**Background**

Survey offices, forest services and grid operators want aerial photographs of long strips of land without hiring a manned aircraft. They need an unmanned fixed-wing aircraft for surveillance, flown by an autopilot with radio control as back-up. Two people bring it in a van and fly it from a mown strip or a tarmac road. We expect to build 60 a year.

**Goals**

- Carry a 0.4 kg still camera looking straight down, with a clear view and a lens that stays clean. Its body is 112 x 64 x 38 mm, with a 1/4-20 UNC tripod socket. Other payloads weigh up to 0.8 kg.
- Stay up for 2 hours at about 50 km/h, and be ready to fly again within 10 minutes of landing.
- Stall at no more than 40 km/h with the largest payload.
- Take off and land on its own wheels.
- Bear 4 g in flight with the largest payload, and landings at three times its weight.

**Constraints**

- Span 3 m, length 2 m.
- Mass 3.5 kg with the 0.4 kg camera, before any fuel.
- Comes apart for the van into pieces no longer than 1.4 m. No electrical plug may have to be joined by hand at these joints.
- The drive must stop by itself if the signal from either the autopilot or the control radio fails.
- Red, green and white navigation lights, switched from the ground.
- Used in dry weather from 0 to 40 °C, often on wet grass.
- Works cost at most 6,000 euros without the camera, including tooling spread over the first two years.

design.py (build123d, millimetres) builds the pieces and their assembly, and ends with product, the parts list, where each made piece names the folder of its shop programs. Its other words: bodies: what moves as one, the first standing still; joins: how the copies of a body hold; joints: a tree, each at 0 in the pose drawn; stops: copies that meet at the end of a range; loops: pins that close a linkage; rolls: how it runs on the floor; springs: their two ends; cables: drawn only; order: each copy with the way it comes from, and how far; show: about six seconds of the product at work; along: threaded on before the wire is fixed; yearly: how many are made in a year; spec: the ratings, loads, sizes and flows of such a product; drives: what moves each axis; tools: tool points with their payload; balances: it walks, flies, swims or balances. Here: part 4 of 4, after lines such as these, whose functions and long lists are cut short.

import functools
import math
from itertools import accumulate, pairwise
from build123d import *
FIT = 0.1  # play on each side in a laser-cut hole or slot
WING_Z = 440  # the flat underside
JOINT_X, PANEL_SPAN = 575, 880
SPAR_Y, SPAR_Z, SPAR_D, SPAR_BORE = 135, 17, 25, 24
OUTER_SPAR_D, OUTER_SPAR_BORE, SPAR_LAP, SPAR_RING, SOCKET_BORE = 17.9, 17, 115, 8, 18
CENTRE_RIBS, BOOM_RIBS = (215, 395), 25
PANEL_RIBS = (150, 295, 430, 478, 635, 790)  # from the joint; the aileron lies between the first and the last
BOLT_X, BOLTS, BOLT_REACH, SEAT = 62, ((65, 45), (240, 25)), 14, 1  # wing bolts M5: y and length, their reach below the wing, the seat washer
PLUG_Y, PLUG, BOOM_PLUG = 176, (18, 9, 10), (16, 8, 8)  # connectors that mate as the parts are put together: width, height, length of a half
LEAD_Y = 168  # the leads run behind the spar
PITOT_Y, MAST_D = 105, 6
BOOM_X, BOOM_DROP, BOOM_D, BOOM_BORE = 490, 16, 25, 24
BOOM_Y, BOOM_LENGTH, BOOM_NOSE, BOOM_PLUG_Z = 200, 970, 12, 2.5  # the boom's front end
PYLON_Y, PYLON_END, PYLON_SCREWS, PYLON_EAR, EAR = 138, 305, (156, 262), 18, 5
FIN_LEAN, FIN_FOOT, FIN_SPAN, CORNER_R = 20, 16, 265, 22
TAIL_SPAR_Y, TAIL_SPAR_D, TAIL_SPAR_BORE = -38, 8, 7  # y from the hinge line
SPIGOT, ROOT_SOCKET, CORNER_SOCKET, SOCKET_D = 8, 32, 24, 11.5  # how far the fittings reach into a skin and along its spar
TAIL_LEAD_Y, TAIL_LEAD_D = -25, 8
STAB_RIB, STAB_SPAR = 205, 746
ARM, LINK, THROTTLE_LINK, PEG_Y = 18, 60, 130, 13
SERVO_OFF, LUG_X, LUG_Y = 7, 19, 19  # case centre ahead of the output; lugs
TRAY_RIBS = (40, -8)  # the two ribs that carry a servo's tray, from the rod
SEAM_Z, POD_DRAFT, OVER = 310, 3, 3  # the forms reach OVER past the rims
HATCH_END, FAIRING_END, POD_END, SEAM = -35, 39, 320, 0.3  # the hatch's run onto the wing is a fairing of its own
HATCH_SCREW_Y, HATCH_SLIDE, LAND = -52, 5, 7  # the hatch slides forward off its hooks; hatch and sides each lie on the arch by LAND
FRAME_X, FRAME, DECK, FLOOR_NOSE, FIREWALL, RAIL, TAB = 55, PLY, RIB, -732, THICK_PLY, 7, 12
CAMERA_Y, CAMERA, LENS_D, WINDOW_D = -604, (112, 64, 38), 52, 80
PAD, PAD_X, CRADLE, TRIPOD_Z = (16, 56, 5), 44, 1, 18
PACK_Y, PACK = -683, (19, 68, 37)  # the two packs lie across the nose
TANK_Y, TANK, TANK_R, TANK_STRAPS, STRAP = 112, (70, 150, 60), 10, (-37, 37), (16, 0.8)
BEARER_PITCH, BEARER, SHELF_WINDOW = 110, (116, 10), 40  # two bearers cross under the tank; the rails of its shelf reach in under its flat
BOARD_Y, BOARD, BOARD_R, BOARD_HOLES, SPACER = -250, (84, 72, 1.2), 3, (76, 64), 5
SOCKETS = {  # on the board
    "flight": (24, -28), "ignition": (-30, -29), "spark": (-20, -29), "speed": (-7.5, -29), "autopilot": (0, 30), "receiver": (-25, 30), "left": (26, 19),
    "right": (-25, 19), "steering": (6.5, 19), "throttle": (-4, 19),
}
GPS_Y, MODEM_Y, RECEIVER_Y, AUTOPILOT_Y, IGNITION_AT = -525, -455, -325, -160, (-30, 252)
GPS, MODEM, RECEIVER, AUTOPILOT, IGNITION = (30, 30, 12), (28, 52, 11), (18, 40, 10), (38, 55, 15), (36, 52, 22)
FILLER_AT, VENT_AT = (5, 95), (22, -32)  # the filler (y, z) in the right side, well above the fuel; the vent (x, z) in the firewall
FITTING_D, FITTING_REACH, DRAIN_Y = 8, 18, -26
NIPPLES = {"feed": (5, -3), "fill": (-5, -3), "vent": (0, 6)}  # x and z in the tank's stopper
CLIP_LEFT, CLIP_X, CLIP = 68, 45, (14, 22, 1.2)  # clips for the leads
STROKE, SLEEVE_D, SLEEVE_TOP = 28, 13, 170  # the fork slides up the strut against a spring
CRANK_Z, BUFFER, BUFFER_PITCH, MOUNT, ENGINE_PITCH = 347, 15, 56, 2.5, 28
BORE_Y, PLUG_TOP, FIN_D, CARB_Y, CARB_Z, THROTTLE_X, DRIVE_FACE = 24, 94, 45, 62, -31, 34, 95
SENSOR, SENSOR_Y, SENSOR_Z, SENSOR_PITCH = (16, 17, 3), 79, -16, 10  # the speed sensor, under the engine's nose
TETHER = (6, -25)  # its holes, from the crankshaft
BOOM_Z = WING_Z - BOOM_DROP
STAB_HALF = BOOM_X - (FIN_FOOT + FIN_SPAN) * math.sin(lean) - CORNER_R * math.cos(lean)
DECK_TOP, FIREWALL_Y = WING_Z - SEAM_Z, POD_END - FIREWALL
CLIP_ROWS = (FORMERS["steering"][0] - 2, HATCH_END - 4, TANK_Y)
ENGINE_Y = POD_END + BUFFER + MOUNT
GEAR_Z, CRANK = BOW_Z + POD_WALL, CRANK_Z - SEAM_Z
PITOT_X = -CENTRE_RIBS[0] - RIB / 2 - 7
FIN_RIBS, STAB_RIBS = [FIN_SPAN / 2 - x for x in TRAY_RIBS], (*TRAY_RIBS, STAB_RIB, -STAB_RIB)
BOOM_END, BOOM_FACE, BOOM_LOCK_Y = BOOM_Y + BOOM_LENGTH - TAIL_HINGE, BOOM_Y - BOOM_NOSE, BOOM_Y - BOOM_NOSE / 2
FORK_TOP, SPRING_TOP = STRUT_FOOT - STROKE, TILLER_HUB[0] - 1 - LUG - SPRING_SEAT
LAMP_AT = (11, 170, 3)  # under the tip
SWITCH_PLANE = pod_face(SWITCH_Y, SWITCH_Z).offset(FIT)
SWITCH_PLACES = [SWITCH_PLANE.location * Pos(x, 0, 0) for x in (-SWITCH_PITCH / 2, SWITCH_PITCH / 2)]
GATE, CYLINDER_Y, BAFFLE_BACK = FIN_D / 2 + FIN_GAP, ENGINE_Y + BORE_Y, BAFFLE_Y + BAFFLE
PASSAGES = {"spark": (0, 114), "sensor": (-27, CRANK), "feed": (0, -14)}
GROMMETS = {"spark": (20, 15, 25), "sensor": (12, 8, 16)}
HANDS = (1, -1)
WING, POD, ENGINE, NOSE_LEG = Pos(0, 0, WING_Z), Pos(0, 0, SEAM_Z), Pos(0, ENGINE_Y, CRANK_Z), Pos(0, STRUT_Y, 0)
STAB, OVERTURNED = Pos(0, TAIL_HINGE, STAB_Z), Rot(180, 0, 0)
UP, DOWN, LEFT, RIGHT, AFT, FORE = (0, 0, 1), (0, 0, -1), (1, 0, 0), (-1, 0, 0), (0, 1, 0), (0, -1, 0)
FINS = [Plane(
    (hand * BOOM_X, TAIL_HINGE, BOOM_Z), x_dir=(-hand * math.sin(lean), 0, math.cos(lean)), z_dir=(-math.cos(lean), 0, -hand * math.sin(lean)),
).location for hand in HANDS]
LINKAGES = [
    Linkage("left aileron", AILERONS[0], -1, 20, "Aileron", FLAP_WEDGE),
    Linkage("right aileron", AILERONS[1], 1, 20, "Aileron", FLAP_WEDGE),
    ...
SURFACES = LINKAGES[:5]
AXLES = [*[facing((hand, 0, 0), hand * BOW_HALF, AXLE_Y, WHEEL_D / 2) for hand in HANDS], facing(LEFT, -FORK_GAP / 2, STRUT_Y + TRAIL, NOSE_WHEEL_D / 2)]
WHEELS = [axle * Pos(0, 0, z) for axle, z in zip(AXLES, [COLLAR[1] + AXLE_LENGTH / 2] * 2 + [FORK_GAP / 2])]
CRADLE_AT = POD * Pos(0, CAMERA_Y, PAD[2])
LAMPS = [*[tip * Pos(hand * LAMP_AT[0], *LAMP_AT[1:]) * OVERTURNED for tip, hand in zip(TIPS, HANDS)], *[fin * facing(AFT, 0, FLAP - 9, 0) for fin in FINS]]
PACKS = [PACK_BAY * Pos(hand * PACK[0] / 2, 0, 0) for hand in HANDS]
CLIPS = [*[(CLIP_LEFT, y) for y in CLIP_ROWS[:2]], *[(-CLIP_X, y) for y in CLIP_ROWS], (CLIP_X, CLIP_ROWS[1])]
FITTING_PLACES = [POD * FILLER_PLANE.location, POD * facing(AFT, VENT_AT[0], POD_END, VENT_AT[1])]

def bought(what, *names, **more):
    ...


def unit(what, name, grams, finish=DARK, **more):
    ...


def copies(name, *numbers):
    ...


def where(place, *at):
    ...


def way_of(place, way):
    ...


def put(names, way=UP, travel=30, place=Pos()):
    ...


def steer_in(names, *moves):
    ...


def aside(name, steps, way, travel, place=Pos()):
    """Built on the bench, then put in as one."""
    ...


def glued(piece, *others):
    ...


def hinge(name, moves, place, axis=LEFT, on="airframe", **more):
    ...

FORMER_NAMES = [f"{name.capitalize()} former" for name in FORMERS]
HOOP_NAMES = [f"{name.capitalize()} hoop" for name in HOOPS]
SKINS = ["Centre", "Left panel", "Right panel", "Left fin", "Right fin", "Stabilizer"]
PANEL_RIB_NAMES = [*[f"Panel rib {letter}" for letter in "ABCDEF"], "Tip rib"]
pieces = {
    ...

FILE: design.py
    **bought("ISO4762 M4x10", "Engine screw"),
    **bought("ISO10511 M3", "Pinch nut"),
    **bought("ISO10511 M4", "Buffer nut"),
    **bought("ISO7040 M5", "Axle nut"),
    **bought("ISO7040 M6", "Main axle nut"),
    **bought("ISO7089 M6", "Axle washer"),
    **bought("DIN6799 5", "Axle clip"),
    **bought("NYLON M8", "Spring seat"),
    **bought("ISO10511 M8x1", "Propeller nut"),
    **bought("ISO7089 M8", "Propeller washer"),
    **bought("RIVET 2x1.8", "Seal rivet", finish="aluminium", material="aluminium 5052-H32"),
    **bought("INSERT M3x4", "Boom insert"),
    **bought("INSERT M4x6", "Trim insert"),
    **bought("INSERT M5x6", "Insert M5"),
    **bought("INSERT M5x10", "Wing insert"),
    **bought("NYLON M5", "Seat washer"),
    **bought("ISO7089 M3", "Pinch washer"),
    **bought("ISO4032 M2.5", "Jam nut"),
    **unit("slotted spring pin ISO 8752 2.5 x 12, heavy duty, 4.38 kN", "Cross pin", 0.274, "oiled spring steel", material="spring steel", flexible=True),
}

# What moves: the propeller, three wheels, the sprung fork, and seven linkages of servo arm, rod and lever.
FLAPS = ["Aileron-1", "Aileron-2", "Elevator-1", "Rudder-1", "Rudder-2"]
WEBS = ["Aileron web-1", "Aileron web-2", "Elevator web-1", "Rudder web-1", "Rudder web-2"]
RODS = [*copies("Push rod", 1, 2, 3, 4, 5, 6), "Throttle rod-1"]
HINGE_NUMBERS = [range(first + 1, last + 1) for first, last in pairwise(accumulate((len(link.hinges) for link in SURFACES), initial=0))]
FLAP_FACINGS = [copies(f"{flap[:-2]} facing", 2 * int(flap[-1]) - 1, 2 * int(flap[-1])) for flap in FLAPS]
HINGE_BLOCKS = [*copies("Wing hinge block", *range(1, 9)), *copies("Tail hinge block", *range(1, 9))]
LEVERS = [[flap, *facings, f"Horn-{n}", *copies("Hinge eye", *hinges)] for n, (flap, facings, hinges) in enumerate(zip(FLAPS, FLAP_FACINGS, HINGE_NUMBERS), 1)]
LEVERS += [["Strut-1", "Tiller-1", "Tiller screw-1", "Cross pin-1", "Leg spring-1", "Spring seat-1"], ["Throttle lever-1"]]

bodies = {
    "airframe": ["Floor-1"],
    "propeller": ["Crankshaft-1", "Propeller-1", "Propeller washer-1", "Propeller nut-1"],
    "left wheel": ["Main hub-1", "Main tyre-1"],
    "right wheel": ["Main hub-2", "Main tyre-2"],
    "fork": ["Fork-1", "Axle-1", "Axle nut-1"],
    "nose wheel": ["Nose hub-1", "Nose tyre-1"],
}
joints = [hinge("propeller", "propeller", ENGINE * Pos(0, DRIVE_FACE, 0), AFT)]
drives = [{"joint": "propeller", "by": ["Engine-1", "Crankshaft-1"], "rated": 1.1, "peak": 1.4, "speed": 66000}]
loops, joins = [], []
for n, link in enumerate(LINKAGES, 1):
    name, ends = link.name, (2 * n - 1, 2 * n)
    bodies |= {
        name: LEVERS[n - 1], f"{name} arm": [f"Servo arm-{n}"],
        f"{name} rod": [RODS[n - 1], *copies("Clevis", *ends), *copies("Clevis pin", *ends), *copies("Jam nut", *ends)],
    }
    joints += [
        hinge(name, name, link.frame, range=[-link.throw, link.throw]), hinge(f"{name} arm", f"{name} arm", link.arm, (link.hand, 0, 0)),
        hinge(f"{name} rod", f"{name} rod", link.rod, on=f"{name} arm"),
    ]
    loops.append({"between": [f"{name} rod", name], "at": where(link.clevises[1]), "axis": way_of(link.frame, LEFT)})
    drives.append({"joint": name, "by": [f"Servo-{n}", f"Servo arm-{n}"], "rated": 0.25, "peak": 0.75, "speed": 350})
    joins += [[f"Clevis pin-{k}", f"Clevis-{k}", "press"] for k in ends]
joints.append({"name": "nose spring", "type": "slide", "on": "steering", "moves": "fork", "at": where(NOSE_LEG, 0, 0, SLEEVE_TOP), "axis": list(UP), "range": [0, STROKE]})
joints += [hinge(name, name, Pos(place.position), on=on) for name, place, on in zip(("left wheel", "right wheel", "nose wheel"), WHEELS, ("airframe", "airframe", "fork"))]

# The airframe is bonded with epoxy, and the plywood of the pod's frame is varnished against fuel.
FRAMES, FORMER_COPIES, HOOP_COPIES = copies("Side frame", 1, 2), [f"{name}-1" for name in FORMER_NAMES], [f"{name}-1" for name in HOOP_NAMES]
CLIP_COPIES, BEARER_COPIES = copies("Lead clip", *range(1, len(CLIPS) + 1)), copies("Tank bearer", 1, 2)
CENTRE_FRAME = [*copies("Saddle rib", 1, 2), *copies("Centre rib", 1, 2, 3, 4), *copies("Boom rib", 1, 2, 3, 4), *copies("Joint rib", 1, 2)]
for n, frame in enumerate(FRAMES, 1):
    joins += glued(frame, "Floor-1", *FORMER_COPIES, "Firewall-1", "Deck-1", "Gear plate-1", "Tub-1", *BEARER_COPIES, *copies("Stiffener", 3 * n - 2, 3 * n - 1, 3 * n))
for name in SKINS:
    joins += glued(f"{name} skin-1", f"{name} facing-1", f"{name} lining-1")
joins += glued("Tub-1", "Floor-1", *FORMER_COPIES, "Firewall-1", "Gear plate-1", "Bezel-1") + glued("Bezel-1", "Pane-1") + glued("Arch-1", "Floor-1", "Deck-1")
for n, (side, plate) in enumerate((("Left", "Switch"), ("Right", "Filler")), 1):
    joins += glued(f"{side} side-1", "Tub-1", "Arch-1", "Deck-1", "Firewall-1", f"{plate} plate-1")
    joins += glued(f"Front post-{n}", f"{side} side-1", "Floor-1", "Deck-1") + glued(f"Rear post-{n}", f"{side} side-1", "Floor-1", "Deck-1")
joins += glued("Front post-1", "Switch plate-1") + [[f"{name.capitalize()} grommet-1", "Firewall-1", "snap"] for name in GROMMETS]
joins += glued("Hatch-1", *HOOP_COPIES, "Tongue-1") + glued("Firewall-1", *copies("Cowl nut", 1, 2, 3, 4)) + glued("Deck-1", *copies("Deck socket", 1, 2))
joins += glued(
    "Floor-1", *FORMER_COPIES, *BEARER_COPIES, "Firewall-1", *CLIP_COPIES, *copies("Pad", 1, 2, 3, 4), "Servo tray-6", "Ignition-1", "Satellite receiver-1",
    "Modem-1", "Control receiver-1",
)
joins += glued("Cradle-1", "Pad-1", "Pad-2") + glued("Autopilot-1", "Pad-3", "Pad-4")
joins += glued("Centre spar-1", *CENTRE_FRAME, *copies("Spar socket", 1, 2)) + glued("Centre comb-1", *CENTRE_FRAME)
joins += glued("Centre lining-1", *CENTRE_FRAME, "Centre comb-1", "Boom plate-1", "Boom plate-2") + glued("Centre facing-1", "Fairing-1")
joins += glued("Airspeed sensor-1", "Centre rib-2", "Pitot tube-1")
joins += glued("Stabilizer lining-1", "Elevator web-1") + glued("Servo tray-3", "Stabilizer rib-1", "Stabilizer rib-2")
for n, side in enumerate(("Left", "Right"), 1):
    ribs = [f"{name}-{n}" for name in ("Root rib", *PANEL_RIB_NAMES)]
    joins += glued(f"Outer spar-{n}", *ribs, f"{side} tip-1") + glued(f"Panel comb-{n}", *ribs) + glued(f"{side} tip-1", f"Tip rib-{n}", ("Red lamp-1", "Green lamp-1")[n - 1])
    joins += glued(f"{side} panel lining-1", *ribs, f"Panel comb-{n}", f"Aileron web-{n}") + glued(f"Saddle rib-{n}", f"Deck plug-{n}")
    joins += glued(f"Root rib-{n}", f"Incidence pin-{n}", f"Wing plug-{n}") + glued(f"Joint rib-{n}", f"Pin socket-{n}", f"Wing socket-{n}") + glued(f"Servo tray-{n}", *ribs[3:5]) + glued(f"Aileron web-{n}", *ribs[2:6])
    joins += glued(f"Boom plate-{n}", *copies("Boom rib", n, 2 + n)) + glued(f"Fin root-{n}", f"Boom-{n}", f"Fin spar-{n}", f"Tail lamp-{n}")
    joins += glued(f"Boom end-{n}", f"Boom-{n}", f"Boom plug-{n}") + glued(f"Pylon-{n}", f"Boom socket-{n}") + glued(f"Pin socket-{n}", f"Lock washer-{n}")
    for rib in (f"Lower fin rib-{n}", f"Upper fin rib-{n}"):
        joins += glued(rib, f"Fin spar-{n}", f"Servo tray-{3 + n}", f"Rudder web-{n}", f"{side} fin lining-1")
    joins += glued(f"{side} fin lining-1", f"Fin root-{n}", f"Rudder web-{n}", f"Corner-{n}") + glued(f"Corner-{n}", f"Fin spar-{n}", "Stabilizer spar-1", "Stabilizer lining-1")
    joins += [[f"Pylon-{n}", f"Boom-{n}", "clamp"], [f"Switch-{n}", "Switch plate-1", "snap"], [f"Tank strap-{n}", "Tank-1", "tie"], [f"Tank strap-{n}", "Floor-1", "tie"]]
    joins += [[f"{insert}-{n}", f"{boss}-{n}", "press"] for insert, boss in (("Boom insert", "Boom end"), ("Trim insert", "Fin root"))]
for (flap, upper, lower, horn_copy, *eyes), web, skin, numbers in zip(LEVERS, WEBS, ("Left panel", "Right panel", "Stabilizer", "Left fin", "Right fin"), HINGE_NUMBERS):
    joins += glued(flap, upper, lower, horn_copy, *eyes) + glued(lower, horn_copy)
    for k in numbers:
        joins += glued(HINGE_BLOCKS[k - 1], web, f"{skin} lining-1", f"Hinge fork-{k}") + glued(web, f"Hinge fork-{k}")
for k in range(1, 5):
    joins += glued(f"Pylon nut-{k}", "Boom plate-1") + glued(f"Pylon nut-{4 + k}", "Boom plate-2") + glued(f"Block nut-{k}", "Steering former-1")
    joins += glued(f"Board nut-{k}", "Floor-1") + glued(f"Bow nut-{k}", "Gear plate-1") + glued(f"Stabilizer rib-{k}", "Stabilizer spar-1", "Stabilizer lining-1", "Elevator web-1")
    joins += glued(f"Nut block-{k}", "Deck-1", FRAMES[(k - 1) % 2]) + glued(f"Seat washer-{k}", f"Saddle rib-{2 - k % 2}") + [[f"Wing insert-{k}", f"Nut block-{k}", "press"]]
joins += [["Insert M5-1", "Arch-1", "press"], ["Cross pin-1", "Strut-1", "press"], *[["Pack strap-1", other, "tie"] for other in ("Flight pack-1", "Ignition pack-1", "Floor-1")]]


def servo_steps(n):
    frame = LINKAGES[n - 1].frame
    return [put([f"Servo-{n}", f"Servo arm-{n}"], DOWN, 25, frame), put(copies("Servo screw", 2 * n - 1, 2 * n), DOWN, 12, frame)]


def rod_steps(n, *path):
    link = LINKAGES[n - 1]
    steps = [put(RODS[n - 1]), *[put(f"{name}-{k}", way, 12, link.frame) for name in ("Jam nut", "Clevis") for k, way in ((2 * n - 1, FORE), (2 * n, AFT))]]
    group, way_in = aside(f"{link.name} rod", steps, DOWN, 12, link.frame)
    return [group, steer_in(way_in["put"], *path) if path else way_in, put(copies("Clevis pin", 2 * n - 1, 2 * n), (-link.hand, 0, 0), 7, link.frame)]


def skin_steps(name, way, travel, place=Pos()):
    """Lining, core and facing are laid wet round a solid former, one over the other, and cure on it under vacuum. The shell is drilled and drawn off; sprung
    open at its trailing edge, it slides along the span over the glued frame and its leads, and is taped shut until that glue has set."""
    layers = [put(f"{name} lining-1"), *[{"put": [f"{name} {layer}-1"], "in_place": "wound"} for layer in ("skin", "facing")]]
    return aside(f"{name.lower()} shell", layers, way, travel, place)


def block_steps(n):
    return [put([HINGE_BLOCKS[k - 1] for k in HINGE_NUMBERS[n - 1]], DOWN, 20, LINKAGES[n - 1].frame)]


def surface_steps(n):
    """The surface with its horn and hinges goes onto its web, then servo and rod follow."""
    link = LINKAGES[n - 1]
    steps = [
        put(FLAPS[n - 1]), *[put(facing_copy, way, 10, link.lever) for facing_copy, way in zip(FLAP_FACINGS[n - 1], (UP, DOWN))], put(f"Horn-{n}", DOWN, 12, link.lever),
        *[put([f"Hinge eye-{k}", f"Hinge fork-{k}"], FORE, 18, link.lever) for k in HINGE_NUMBERS[n - 1]],
    ]
    return [*aside(link.name, steps, AFT, 20, link.frame), *servo_steps(n), *rod_steps(n)]


def main_wheel_steps(n, out):
    steps = [put(f"Main axle-{n}", out, 20), put(f"Axle washer-{n}", (-out[0], 0, 0), 15), put(f"Main axle nut-{n}", (-out[0], 0, 0), 15)]
    return [*steps, *aside(f"wheel {n}", [put([f"Main hub-{n}", f"Main tyre-{n}"])], out, 40), put(f"Axle clip-{n}", RIGHT, 10, AXLES[n - 1])]


def panel_steps(n, side, out):
    root, *ribs, tip = [f"{name}-{n}" for name in ("Root rib", *PANEL_RIB_NAMES)]
    steps = [
        put(f"Outer spar-{n}"), *[put(rib, out, PANEL_SPAN + 10) for rib in ribs], put(f"Panel comb-{n}"), put(root, (-out[0], 0, 0), SPAR_LAP + 5),
        put(tip, out, 10), put([f"Incidence pin-{n}", f"Wing plug-{n}"], out, 20), put(f"Aileron web-{n}", AFT, 50), *block_steps(n), put(f"Servo tray-{n}", DOWN),
    ]
    steps += [*skin_steps(f"{side} panel", out, PANEL_SPAN + 10), put(f"{side} tip-1", out, 10), put(("Red lamp-1", "Green lamp-1")[n - 1], DOWN, 12), *surface_steps(n)]
    return [*aside(f"{side.lower()} panel", steps, out, SPAR_LAP + 5), put(f"Lock screw-{n}", DOWN, 18)]


def boom_steps(n, side):
    fin = FINS[n - 1]
    steps = [put(f"Boom-{n}"), *aside(f"boom end {n}", [put(f"Boom end-{n}"), put(f"Boom insert-{n}", DOWN, 6), put(f"Boom plug-{n}", FORE, 10)], FORE, 15)]
    steps += aside(f"fin root {n}", [put(f"Fin root-{n}"), put(f"Trim insert-{n}", RIGHT, 8, fin), put(f"Trim screw-{n}", RIGHT, 8, fin)], AFT, 150)
    steps += [
        put(f"Tail lamp-{n}", AFT, 10), put(f"Fin spar-{n}", LEFT, ROOT_SOCKET + 5, fin), put(f"Lower fin rib-{n}", LEFT, FIN_SPAN, fin),
        put(f"Servo tray-{3 + n}", LEFT, 30, fin), put(f"Upper fin rib-{n}", LEFT, FIN_SPAN, fin), put(f"Rudder web-{n}", AFT, 10), *block_steps(3 + n),
    ]
    return [*steps, *skin_steps(f"{side} fin", LEFT, FIN_SPAN + 5, fin), put(f"Corner-{n}", LEFT, CORNER_SOCKET + 5, fin), *surface_steps(3 + n)]


FOUR = (1, 2, 3, 4)
centre_wing = [put("Centre spar-1")]
for n, out in ((1, LEFT), (2, RIGHT)):
    centre_wing += [put(f"Spar socket-{n}", out, SPAR_LAP + 5), *[put(name, out, JOINT_X) for name in (f"Saddle rib-{n}", *copies("Centre rib", n, 2 + n))]]
centre_wing += [put("Centre comb-1")]
for n, out in ((1, LEFT), (2, RIGHT)):
    centre_wing += [put(name, out, SPAR_LAP + 5) for name in (*copies("Boom rib", n, 2 + n), f"Joint rib-{n}")]
    centre_wing += aside(f"boom plate {n}", [put(f"Boom plate-{n}"), put(copies("Pylon nut", *range(4 * n - 3, 4 * n + 1)), UP, 5)], DOWN, 10)
    centre_wing += [put(f"Pin socket-{n}", DOWN, 20), put(f"Wing socket-{n}", (-out[0], 0, 0), 12)]
centre_wing += [
    put("Airspeed sensor-1", DOWN, 12), *skin_steps("Centre", LEFT, 2 * JOINT_X + 5), put(copies("Deck plug", 1, 2), DOWN, 12), put("Pitot tube-1", DOWN, 10),
    put([*copies("Seat washer", *FOUR), *copies("Lock washer", 1, 2)], DOWN, 5), put("Fairing-1", FORE, 60),
    *[step for n in (1, 2) for step in aside(f"pylon {n}", [put(f"Pylon-{n}"), put(f"Boom socket-{n}", AFT, PYLON_END - BOOM_FACE + 10)], DOWN, 10)],
    put(copies("Pylon screw", *range(1, 9)), DOWN, 15),
]
stabilizer = [
    put("Stabilizer spar-1"), *[put(f"Stabilizer rib-{k}", LEFT if k % 2 else RIGHT, STAB_HALF) for k in FOUR], put("Elevator web-1", AFT, 10), *block_steps(3),
    put("Servo tray-3", DOWN, 20), *skin_steps("Stabilizer", LEFT, STAB_SPAR + 10), *surface_steps(3),
]
tail = [*boom_steps(1, "Left"), *aside("stabilizer", stabilizer, RIGHT, CORNER_SOCKET + 5), *aside("right boom", boom_steps(2, "Right"), RIGHT, CORNER_SOCKET + 5)]
engine_set = [put(["Engine-1", "Silencer-1", "Crankshaft-1", "Throttle lever-1"]), put("Speed sensor-1", DOWN, 30), put(copies("Sensor screw", 1, 2), DOWN, 10)]
engine_set += aside(
    "engine mount", [put("Engine plate-1"), put(copies("Buffer", *FOUR), FORE, 15), put(copies("Buffer nut", *FOUR), AFT, 12)], FORE, 20,
) + [put(copies(name, *FOUR), FORE, 12) for name in ("Spring washer", "Engine screw")]
firewall = [put("Firewall-1"), put(copies("Cowl nut", *FOUR), FORE, 6), put("Vent-1", AFT, 20), put("Fitting nut-2", FORE, 16)]
left_side = [
    put("Left side-1"), put("Switch plate-1", DOWN, 10, SWITCH_PLANE.location), put(["Front post-1", "Rear post-1"], RIGHT, 20),
    put(copies("Switch", 1, 2), UP, 25, SWITCH_PLANE.location),
]
right_side = [
    put("Right side-1"), put(["Front post-2", "Rear post-2"], LEFT, 20), put("Filler plate-1", DOWN, 10, FITTING_PLACES[0]), put("Filler-1", UP, 20, FITTING_PLACES[0]),
    put("Fitting nut-1", DOWN, 18, FITTING_PLACES[0]),
]
baffle = [
    put("Baffle-1"), put(copies("Side seal", 1, 2), AFT, 10), put("Sill seal-1", UP, 10), put(copies("Seal rivet", *FOUR), AFT, 5), put(copies("Seal rivet", 5, 6), UP, 5),
]
nose_leg = [
    put("Strut-1"), put("Spring seat-1", DOWN, 125), put("Leg spring-1", DOWN, 125), put("Fork-1", DOWN, 65), put("Cross pin-1", LEFT, 14),
    *aside("nose wheel", [put(["Nose hub-1", "Nose tyre-1"])], DOWN, 60), put("Axle-1", LEFT, 50), put("Axle nut-1", RIGHT, 10),
]

order = [
    # the plywood frame, with the steering
    put(FRAMES), put(FORMER_COPIES, DOWN, 100), put(BEARER_COPIES, LEFT, BEARER[0] + 5), put(copies("Block nut", *FOUR), FORE, 6),
    *aside("nose block", [put("Nose block-1"), put("Bush-1", UP, 6), put("Bush-2", DOWN, 6), put("Tiller-1", RIGHT, 20), *servo_steps(6), *rod_steps(6)], UP, 90),
    steer_in(copies("Block screw", 1, 2), (0, 14, 0), (0, 0, -40)), steer_in(copies("Block screw", 3, 4), (0, 14, 0), (0, 0, 60)),
    *aside("floor", [put("Floor-1"), put(copies("Board nut", *FOUR), DOWN, 6), put(CLIP_COPIES)], UP, 140), *aside("firewall", firewall, AFT, 20),
    put(copies("Stiffener", 1, 2, 3), LEFT, 10), put(copies("Stiffener", 4, 5, 6), RIGHT, 10),
    *aside("gear plate", [put("Gear plate-1"), put(copies("Bow nut", *FOUR), UP, 10)], DOWN, 20),
    # the engine while its nuts are in the open, then the throttle servo
    *aside("engine", engine_set, AFT, 20), put(copies("Buffer washer", *FOUR), FORE, 10), put(copies("Buffer nut", 5, 6, 7, 8), FORE, 10),
    put("Servo tray-6", UP, 10), *servo_steps(7), *rod_steps(7, (0, 0, 7), (0, 150, 0)), put("Ignition-1", UP, 40),
    put(["Spark grommet-1", "Sensor grommet-1"], FORE, 10),
    *aside("deck", [put("Deck-1"), put(copies("Deck socket", 1, 2), DOWN, 12)], UP, 20),
    *[step for k in FOUR for step in aside(f"nut block {k}", [put(f"Nut block-{k}"), put(f"Wing insert-{k}", DOWN, 12)], LEFT if k % 2 else RIGHT, 60)],
    *aside("arch", [put("Arch-1"), put("Insert M5-1", UP, 8)], FORE, 20),
    # the shells
    *aside("tub", [put("Tub-1"), put("Bezel-1", UP, 20), put("Pane-1", UP, 20)], DOWN, 100),
    *aside("left side", left_side, LEFT, 40), *aside("right side", right_side, RIGHT, 40),
    # the landing gear; the tiller's screw goes in through the hole in the tub's left flank
    put("Bow-1", DOWN, 20), put(copies("Bow screw", *FOUR), DOWN, 20), *main_wheel_steps(1, LEFT), *main_wheel_steps(2, RIGHT),
    *aside("nose leg", nose_leg, DOWN, 70), put("Tiller screw-1", LEFT, 120),
    # cowl, propeller and tank
    *aside("cowl", [put("Cowl-1"), *aside("baffle", baffle, DOWN, 70)], UP, 70), put(copies("Cowl screw", *FOUR), AFT, 35),
    put("Propeller-1", AFT, 30), put("Propeller washer-1", AFT, 15), put("Propeller nut-1", AFT, 15),
    steer_in(["Tank-1"], (0, 0, 25), (0, -290, 0), (0, 0, 150)), {"put": copies("Tank strap", 1, 2), "in_place": "wound"},
    # electronics, camera and batteries
    put(copies("Spacer", *FOUR)), put("Power board-1"), put(copies("Board screw", *FOUR)), put(copies("Pad", *FOUR)),
    put(["Autopilot-1", "Satellite receiver-1", "Modem-1", "Control receiver-1"]),
    *aside("camera", [put("Cradle-1"), put("Camera-1", UP, 50), put("Tripod screw-1", AFT, 10)], UP, 60),
    put("Flight pack-1"), put("Ignition pack-1"), {"put": ["Pack strap-1"], "in_place": "wound"},
    # wing, tail and hatch
    *aside("centre wing", centre_wing, UP, 60), put([*copies("Front wing bolt", 1, 2), *copies("Rear wing bolt", 1, 2)], UP, 50),
    *aside("tail", tail, AFT, PYLON_END - BOOM_FACE + 5), put(copies("Boom screw", 1, 2), DOWN, 12), put(copies("Pinch washer", 1, 2), LEFT, 15),
    put(copies("Pinch screw", 1, 2), LEFT, 30), put(copies("Pinch washer", 3, 4), RIGHT, 15), put(copies("Pinch nut", 1, 2), RIGHT, 15),
    *panel_steps(1, "Left", LEFT), *panel_steps(2, "Right", RIGHT),
    {"group": "hatch", "steps": [put("Hatch-1"), put([*HOOP_COPIES, "Tongue-1"], DOWN, 180)]}, steer_in(["@hatch"], (0, -HATCH_SLIDE, FIT), (0, 0, 180)),
    put("Hatch washer-1", UP, 5), put("Hatch screw-1", UP, 12),
]


def lead(d, finish, first, last, *points):
    """A cable in the airframe through its points; first and last are its directions at the ends."""
    points = [Vector(p) for p in points]
    ways = [Vector(first), *[(b - a) / (b - a).length ** 2 + (c - b) / (c - b).length ** 2 for a, b, c in zip(points, points[1:], points[2:])], Vector(last)]
    return {
        "d": d, "finish": finish, "through": [["airframe", [round(v, 2) for v in p], [round(v, 3) for v in way.normalized()]] for p, way in zip(points, ways)],
    }


def socket(name, x=0):
    """A plug's place on the power board."""
    return SOCKETS[name][0] + x, BOARD_Y + SOCKETS[name][1], SEAM_Z + SPACER + BOARD[2]


def above(point, x=0, y=0):
    """Where a lead has cleared its plug and starts to lean over."""
    return point[0] + x, point[1] + y, point[2] + 20


def servo_inlet(link):
    """On the front of the case, under the tray's rail."""
    return where(link.frame, 26 * link.hand, -link.link - SERVO_OFF - 15, -2)


def pod(x, y, z):
    return x, y, SEAM_Z + z


def nipple(name):
    return pod(NIPPLES[name][0], TANK_Y - TANK[1] / 2 - 20, TANK[2] / 2 + NIPPLES[name][1])


def clipped(x, high, *rows):
    return [pod(x, CLIP_ROWS[row], high) for row in rows]


def down_the_right(x):
    """From the power board through the right clips, past the tank; x sets the leads side by side."""
    return [
        pod(x - 38, BOARD_Y + 2, 32), pod(x - CLIP_X - 4, BOARD_Y + 46, 9), pod(x - CLIP_X, AUTOPILOT_Y, 5), *clipped(x - CLIP_X, 5, 1, 2), pod(x - CLIP_X, TANK_Y + 70, 6),
    ]


def along_the_wing(hand, k):
    """Lead k of a side: from the connector in the saddle rib out along the centre wing."""
    (dy, dz), x = LOOM[k], hand * BOLT_X
    return [(x - hand * dz, LEAD_Y + dy, WING_Z + PLUG[2]), *[(x + hand * out, LEAD_Y + dy, WING_Z + 21 + dz) for out in (10, 30)]]


def into_the_pylon(hand, k):
    """On from there to the boom's connector."""
    (dy, dz), x = LOOM[k], hand * BOOM_X
    return [
        *along_the_wing(hand, k), *[(x - hand * back, LEAD_Y + dy, WING_Z + 17 + dz) for back in (50, BOOM_RIBS - 3)], (x + hand * dz, LEAD_Y + dy, WING_Z),
        (x + hand * dz, BOOM_FACE - BOOM_PLUG[2], BOOM_Z + BOOM_PLUG_Z + dy),
    ]


def down_the_boom(hand, k):
    (dy, dz), x = LOOM[k], hand * BOOM_X
    return [(x + hand * dz, BOOM_FACE + BOOM_PLUG[2], BOOM_Z + BOOM_PLUG_Z + dy), *[(x + hand * dz, BOOM_Y + BOOM_LENGTH - back, BOOM_Z + dy) for back in (40, 12)]]


RED, SIGNAL, FUEL = "red plastic", "black plastic", "yellow rubber"
LOOM = [(1.3, 1.3), (-1.3, -1.3), (-1.3, 1.3), (4.2, -1.3)]  # side by side: rudder, elevator or airspeed sensor, tail lamp, wing connector
PILOT_FRONT, PILOT_Z = AUTOPILOT_Y - AUTOPILOT[1] / 2, PAD[2] + AUTOPILOT[2] / 2
STOPPER = nipple("feed")[1]

# Flight rail, 7.2 V, 8 A at most: flight pack - front switch - 10 A fuse on the power board - a 2 A fuse for each of the seven servos of 1 A, on
#   three-core leads of 0.25 mm2 - and the four navigation lamps, 20 mA each, behind a transistor that the autopilot switches.
# Logic rail, 5 V, 0.9 A: regulator on the power board, with a fuse of its own ahead of the servos' - ribbon to the autopilot, which also carries its
#   servo, lamp and ignition outputs and the engine's speed - satellite receiver, modem, control receiver and camera trigger on leads from the
#   autopilot; the airspeed sensor through the right loom.
# Ignition rail, 6.6 V, 0.5 A.
#   The speed sensor, 5 mA, and the optocoupler that reads it are fed ahead of the relay. A watchdog on the board closes the relay only while the
#   autopilot and the control receiver, on a lead of its own, both send "run" pulses and the engine is under 12000 rpm.
#   The autopilot's limit on the throttle servo is set on each aircraft, at 11000 rpm on the ground.
# No two plugs on the board are alike. The connectors at the deck, the booms and the wing joints mate as the parts are put together.
# Fuel: filler - tank - weighted pickup - carburettor with its own pump. The filler stands 35 above the tank, and the vent line rises as high before it
#   leaves through the firewall, so that neither can drain it.
#   Each line is stretched over a barb and wired on; the nipples are drawn plain
# A lead of several cores is drawn as one cable, without its plug beside each servo and the peelable sealant in the firewall's grommets and holes
cables, strand = [], (FIREWALL_Y - 2, POD_END + 2, ENGINE_Y - MOUNT - 2, ENGINE_Y + 2)
for k, (pack, switch_at, rail) in enumerate(zip(PACKS, SWITCH_PLACES, ("flight", "ignition"))):
    y, lane, (inlet, outlet) = pack.position.Y, CLIP_LEFT - 4 + 8 * k, [where(POD * switch_at, 0, y, -22) for y in (-3.5, 3.5)]
    cables.append(lead(
        3, RED, LEFT, LEFT, pod(PACK[1] / 2, y, 12 + 8 * k), pod(PACK[1] / 2 + 16, y + 9, 12 + 8 * k), pod(lane, CAMERA_Y - 42, 12 + 7 * k),
        *[pod(lane + 4, CAMERA_Y + y, 12 + 6 * k) for y in (-14, 40)], *clipped(lane, 7, 0), pod(lane, BOARD_Y + 20, 6), *clipped(lane, 7, 1), pod(lane, 30, 8),
        (62 + 4 * k, inlet[1] - 24, inlet[2] - 12 - 6 * k), inlet,
    ))
    cables.append(lead(
        3, RED, RIGHT, DOWN, outlet, (65, outlet[1] - 20, outlet[2] + 2 + 5 * k), pod(lane, 20, 36 + 8 * k), *clipped(lane, 16, 1), pod(lane, HATCH_END - 50, 15),
        pod(lane, BOARD_Y + 20, 16), pod(54, BOARD_Y - 26 - 12 * k, 34 + 5 * k), above(socket(rail), 7 + 3 * k, -2 * k), socket(rail),
    ))
cables += [
    # supply of the ignition module
    *[lead(
        1.8, colour, UP, AFT, socket("spark", x), above(socket("spark", x), -4, 4), *down_the_right(x), pod(x - 41, IGNITION_AT[1] - IGNITION[1] / 2, 10),
    ) for colour, x in ((RED, -2.5), (SIGNAL, 0))],
    # speed sensor
    lead(
        2, "grey plastic", UP, LEFT, socket("speed"), above(socket("speed"), -6, 5), *down_the_right(2.5), pod(-43, IGNITION_AT[1] - 36, 26), pod(-41, IGNITION_AT[1] + 20, 33),
        *[pod(PASSAGES["sensor"][0], y, CRANK - 1.3) for y in (FIREWALL_Y - 8, ENGINE_Y + 10)], pod(-27, ENGINE_Y + SENSOR_Y - 20, CRANK - 12),
        where(ENGINE, -SENSOR[0] / 2, SENSOR_Y, SENSOR_Z - SENSOR[2] / 2),
    ),
    # spark plug
    lead(
        4, SIGNAL, UP, AFT, pod(IGNITION_AT[0], IGNITION_AT[1] + 14, IGNITION[2]), pod(-14, 280, 88), pod(0, FIREWALL_Y, PASSAGES["spark"][1]),
        (0, CYLINDER_Y - 18, CRANK_Z + PLUG_TOP - 6),
    ),
    # the ignition's Hall sensor
    lead(
        2, SIGNAL, AFT, LEFT, pod(-22, IGNITION_AT[1] + IGNITION[1] / 2, 16), pod(-22, FIREWALL_Y - 22, 33),
        *[pod(PASSAGES["sensor"][0], y, CRANK + 1.3) for y in (FIREWALL_Y - 4, ENGINE_Y + 10, ENGINE_Y + 64)], pod(-15, ENGINE_Y + SENSOR_Y, CRANK),
    ),
    # a loop of steel wire rope, crimped shut ahead of the firewall, catches the engine if a buffer tears
    lead(
        1.5, "stainless steel", LEFT, LEFT, *[pod(x, y, CRANK + TETHER[1]) for x, y in (
            (0, FIREWALL_Y - 8), *[(TETHER[0], y) for y in strand], (0, ENGINE_Y + 8), *[(-TETHER[0], y) for y in strand[::-1]], (-1, FIREWALL_Y - 8),
        )],
    ),
    # ribbon to the autopilot
    lead(2, "grey plastic", UP, AFT, socket("autopilot"), above(socket("autopilot"), 0, 8), pod(0, PILOT_FRONT - 10, PILOT_Z + 4), pod(0, PILOT_FRONT, PILOT_Z)),

    # the control receiver's lead to the watchdog
    lead(
        2.2, SIGNAL, AFT, DOWN, pod(-4, RECEIVER_Y + RECEIVER[1] / 2, 6), pod(-11, BOARD_Y - 42, 20), pod(-22, BOARD_Y - 16, 52), above(socket("receiver"), 0, -6),
        socket("receiver"),
    ),
    # steering servo
    lead(
        2.2, SIGNAL, UP, FORE, socket("steering"), above(socket("steering"), 4, 6), pod(22, BOARD_Y + 42, 26), pod(27, BOARD_Y + 50, 0),
        pod(8, BOARD_Y + 30, -20), servo_inlet(LINKAGES[5]),
    ),
    # throttle servo
    lead(
        2.2, SIGNAL, UP, DOWN, socket("throttle"), above(socket("throttle"), -3, 4), pod(-20, BOARD_Y + 56, 44), pod(-34, AUTOPILOT_Y + 30, 26),
        *clipped(4 - CLIP_X, 12, 1, 2), pod(-40, TANK_Y + 80, 16), pod(-10, IGNITION_AT[1] - 36, 16), pod(-5, IGNITION_AT[1] - 2, 22),
        pod(3, IGNITION_AT[1] + 15, 21), where(LINKAGES[6].servo, 28, 3, -5),
    ),
    # vent line
    lead(
        5, FUEL, FORE, AFT, nipple("vent"), pod(-8, STOPPER - 19, 46), pod(-18, STOPPER - 26, 70), pod(3, STOPPER - 26, 92), pod(26, STOPPER - 26, 68), pod(26, STOPPER - 26, 40),
        pod(22, STOPPER - 26, 4), pod(22, STOPPER, -24), pod(22, 240, -32), where(FITTING_PLACES[1], 0, 0, -FITTING_REACH),
    ),
    # fill line
    lead(
        5, FUEL, FORE, way_of(FITTING_PLACES[0], UP), nipple("fill"), pod(-22, STOPPER - 22, 30), pod(-41, STOPPER - 21, 58), pod(-54, FILLER_AT[0] - 3, FILLER_AT[1] - 9),
        where(FITTING_PLACES[0], 0, 0, -FITTING_REACH),
    ),
    # fuel line
    lead(
        5, FUEL, FORE, AFT, nipple("feed"), pod(4, STOPPER - 22, 5), pod(2, STOPPER, -17), pod(0, STOPPER + 25, -18),
        *[pod(0, y, PASSAGES["feed"][1]) for y in (280, FIREWALL_Y - 4, POD_END + 6)], (0, ENGINE_Y + CARB_Y - 20, CRANK_Z + CARB_Z),
    ),
]
radios = [(pod(-size[0] / 2, y, 6), RIGHT) for size, y in ((GPS, GPS_Y), (MODEM, MODEM_Y), (RECEIVER, RECEIVER_Y))]
for k, (start, first) in enumerate([*radios, (pod(-30, CAMERA_Y + CAMERA[1] / 2, 24), AFT)]):  # to the autopilot, with the camera's trigger
    lane, end = -CLIP_X - (2, -1, -4, 5)[k], pod(-AUTOPILOT[0] / 2, PILOT_FRONT + (26, 18, 10, 34)[k], PILOT_Z)
    cables.append(lead(
        2.2, SIGNAL, first, LEFT, start, pod(lane + 8 * (first == RIGHT), start[1] + 12 + 20 * (first == AFT), 14), *clipped(lane, 18, 0) * (start[1] < CLIP_ROWS[0]),
        *[pod(lane - 12, y, 18 + 2 * (k % 2)) for y in (BOARD_Y - 20, PILOT_FRONT - 24)], end,
    ))
for hand, side, fin, aileron_link, tip_lamp, tail_lamp in zip(HANDS, ("left", "right"), FINS, LINKAGES, LAMPS[:2], LAMPS[2:]):
    out, rib_x, lane = (hand, 0, 0), FIN_FOOT + FIN_RIBS[0], hand * (CLIP_X + 1)
    along = lambda x, y, z=SPAR_Z: (hand * (JOINT_X + x), y, WING_Z + z)
    cables += [
        # loom to the deck's connector
        lead(
            4.5, SIGNAL, UP, UP, socket(side), above(socket(side), 4 * hand, 8), pod(lane, BOARD_Y + 76, 38), *clipped(lane, 19, 1), pod(lane, 40, 28),
            pod(lane, 115, 52), pod(hand * FRAME_X, LEAD_Y - 14, 85), (hand * BOLT_X, LEAD_Y, WING_Z - PLUG[2]),
        ),
        # wing connector
        lead(2.4, SIGNAL, UP, out, *along_the_wing(hand, 3), along(-140, PLUG_Y - 1), along(-40, PLUG_Y), along(-10, PLUG_Y)),
        # aileron servo
        lead(
            2.2, SIGNAL, out, AFT, along(10, PLUG_Y + 3), along(PANEL_RIBS[0], PLUG_Y), along(PANEL_RIBS[2] - 20, PLUG_Y - 6, 11),
            along(PANEL_RIBS[2] + 3, PLUG_Y - 5, 8), servo_inlet(aileron_link),
        ),
        # tip lamp
        lead(
            1.6, RED, out, DOWN, along(10, PLUG_Y - 3), *[along(x, LEAD_Y - 4) for x in (PANEL_RIBS[0], PANEL_RIBS[-1])], along(PANEL_SPAN - 4, LAMP_AT[1]),
            where(tip_lamp, 0, 0, -4),
        ),
        # rudder servo
        lead(2.2, SIGNAL, UP, AFT, *into_the_pylon(hand, 0)),
        lead(
            2.2, SIGNAL, AFT, way_of(fin, FORE), *down_the_boom(hand, 0), where(fin, 10, TAIL_LEAD_Y + 4, 0), where(fin, 40, TAIL_LEAD_Y - 1, 1.5 * hand),
            *[where(fin, x, TAIL_LEAD_Y - 1.5, 1.5 * hand) for x in (rib_x - 30, rib_x)], where(fin, rib_x + 14, TAIL_SPAR_Y + 1, 6.2 * hand),
            where(fin, rib_x + 14, -SERVO_OFF - LINK + 15, 3 * hand),
        ),
        # tail lamp
        lead(1.6, RED, UP, AFT, *into_the_pylon(hand, 2)),
        lead(1.6, RED, AFT, AFT, *down_the_boom(hand, 2), where(tail_lamp, 0, 0, -20), where(tail_lamp, 0, 0, -4)),
    ]
fin, bend = FINS[0], [where(STAB * Pos(STAB_HALF, 0, -CORNER_R) * Rot(0, angle, 0), 0, TAIL_LEAD_Y, CORNER_R) for angle in (70, 35, 0)]
cables += [
    # elevator servo, up the left fin
    lead(2.2, SIGNAL, UP, AFT, *into_the_pylon(1, 1)),
    lead(
        2.2, SIGNAL, AFT, FORE, *down_the_boom(1, 1), where(fin, 10, TAIL_LEAD_Y + 8, -3), where(fin, 40, TAIL_LEAD_Y + 2, -2),
        *[where(fin, FIN_FOOT + x, TAIL_LEAD_Y + 1, -2) for x in FIN_RIBS], where(fin, FIN_SPAN - 20, TAIL_LEAD_Y, 0), *bend,
        where(STAB, 330, TAIL_LEAD_Y, 0), *[where(STAB, x, TAIL_LEAD_Y - 2, 0) for x in (STAB_RIB, TRAY_RIBS[0] + 20, TRAY_RIBS[0])],
        where(STAB, 27, TAIL_SPAR_Y + 1, -6.2), where(STAB, 27, -SERVO_OFF - LINK + 15, -3),
    ),
    # airspeed sensor
    lead(
        2, "grey plastic", UP, DOWN, *along_the_wing(-1, 1), (24 - CENTRE_RIBS[0], LEAD_Y - 6, WING_Z + 18), (PITOT_X, SPAR_Y + 18, WING_Z + 30),
        (PITOT_X, SPAR_Y - 6, WING_Z + 33), (PITOT_X, PITOT_Y + 4, WING_Z + 9),
    ),
]

product = {
    "name": "Twin-boom surveillance UAV",
    "yearly": 60,
    "pieces": pieces,
    "bodies": bodies,
    "joins": joins,
    "joints": joints,
    "stops": [{"joint": "nose spring", "at": 0, "between": ["Fork-1", "Cross pin-1"]}, {"joint": "nose spring", "at": STROKE, "between": ["Fork-1", "Strut-1"]}],
    "springs": [{"copy": "Leg spring-1", "from": ["fork", where(NOSE_LEG, 0, 0, SLEEVE_TOP)], "to": ["steering", where(NOSE_LEG, 0, 0, SPRING_TOP)]}],
    "loops": loops,
    "drives": drives,
    # It balances with the 400 g camera and the packs in the nose; a lighter camera is made up to 400 g on its cradle. For 800 g the packs are
    # strapped to the shelf behind the autopilot, and 60 g of steel washers go under a longer screw on each trim seat.
    "tools": [{"on": "Cradle-1", "at": where(CRADLE_AT), "payload_kg": 0.8}],
    "rolls": {"along": list(FORE), "wheels": [["left wheel", "Main tyre-1"], ["right wheel", "Main tyre-2"], ["nose wheel", "Nose tyre-1"]]},
    "balances": True,
    "cables": cables,
    "order": order,
    "show": [
        {
            "move": {"left aileron": 20, "right aileron": -20, "elevator": -20, "left rudder": -25, "right rudder": 25, "steering": -30, "throttle": -37.5},
            "seconds": 0.8,
        },
        {
            "move": {"left aileron": -20, "right aileron": 20, "elevator": 20, "left rudder": 25, "right rudder": -25, "steering": 30, "propeller": 360},
            "seconds": 1.2,
        },
        {
            "move": {"left aileron": 0, "right aileron": 0, "elevator": 0, "left rudder": 0, "right rudder": 0, "steering": 0, "propeller": 1080},
            "light": True, "seconds": 0.8,
        },
        {"move": {"throttle": 37.5, "propeller": 2880, "roll": 300}, "seconds": 1.2, "steady": True},
        {"move": {"elevator": 15, "propeller": 7200, "roll": 1500}, "seconds": 2, "steady": True},
    ],
    "spec": {
        "size": [3000, 2000, None], "grams": 3500, "volts": 7.2, "hot": {"Engine-1": 180, "Silencer-1": 250},
        "loads": [
            {"on": "Cradle-1", "newtons": 32}, *[{"on": bearer, "newtons": 10} for bearer in BEARER_COPIES],
            *[{"on": axle, "newtons": 85, "way": list(UP)} for axle in copies("Main axle", 1, 2)], {"on": "Nose block-1", "newtons": 110, "way": list(UP)},
        ],
    },
}
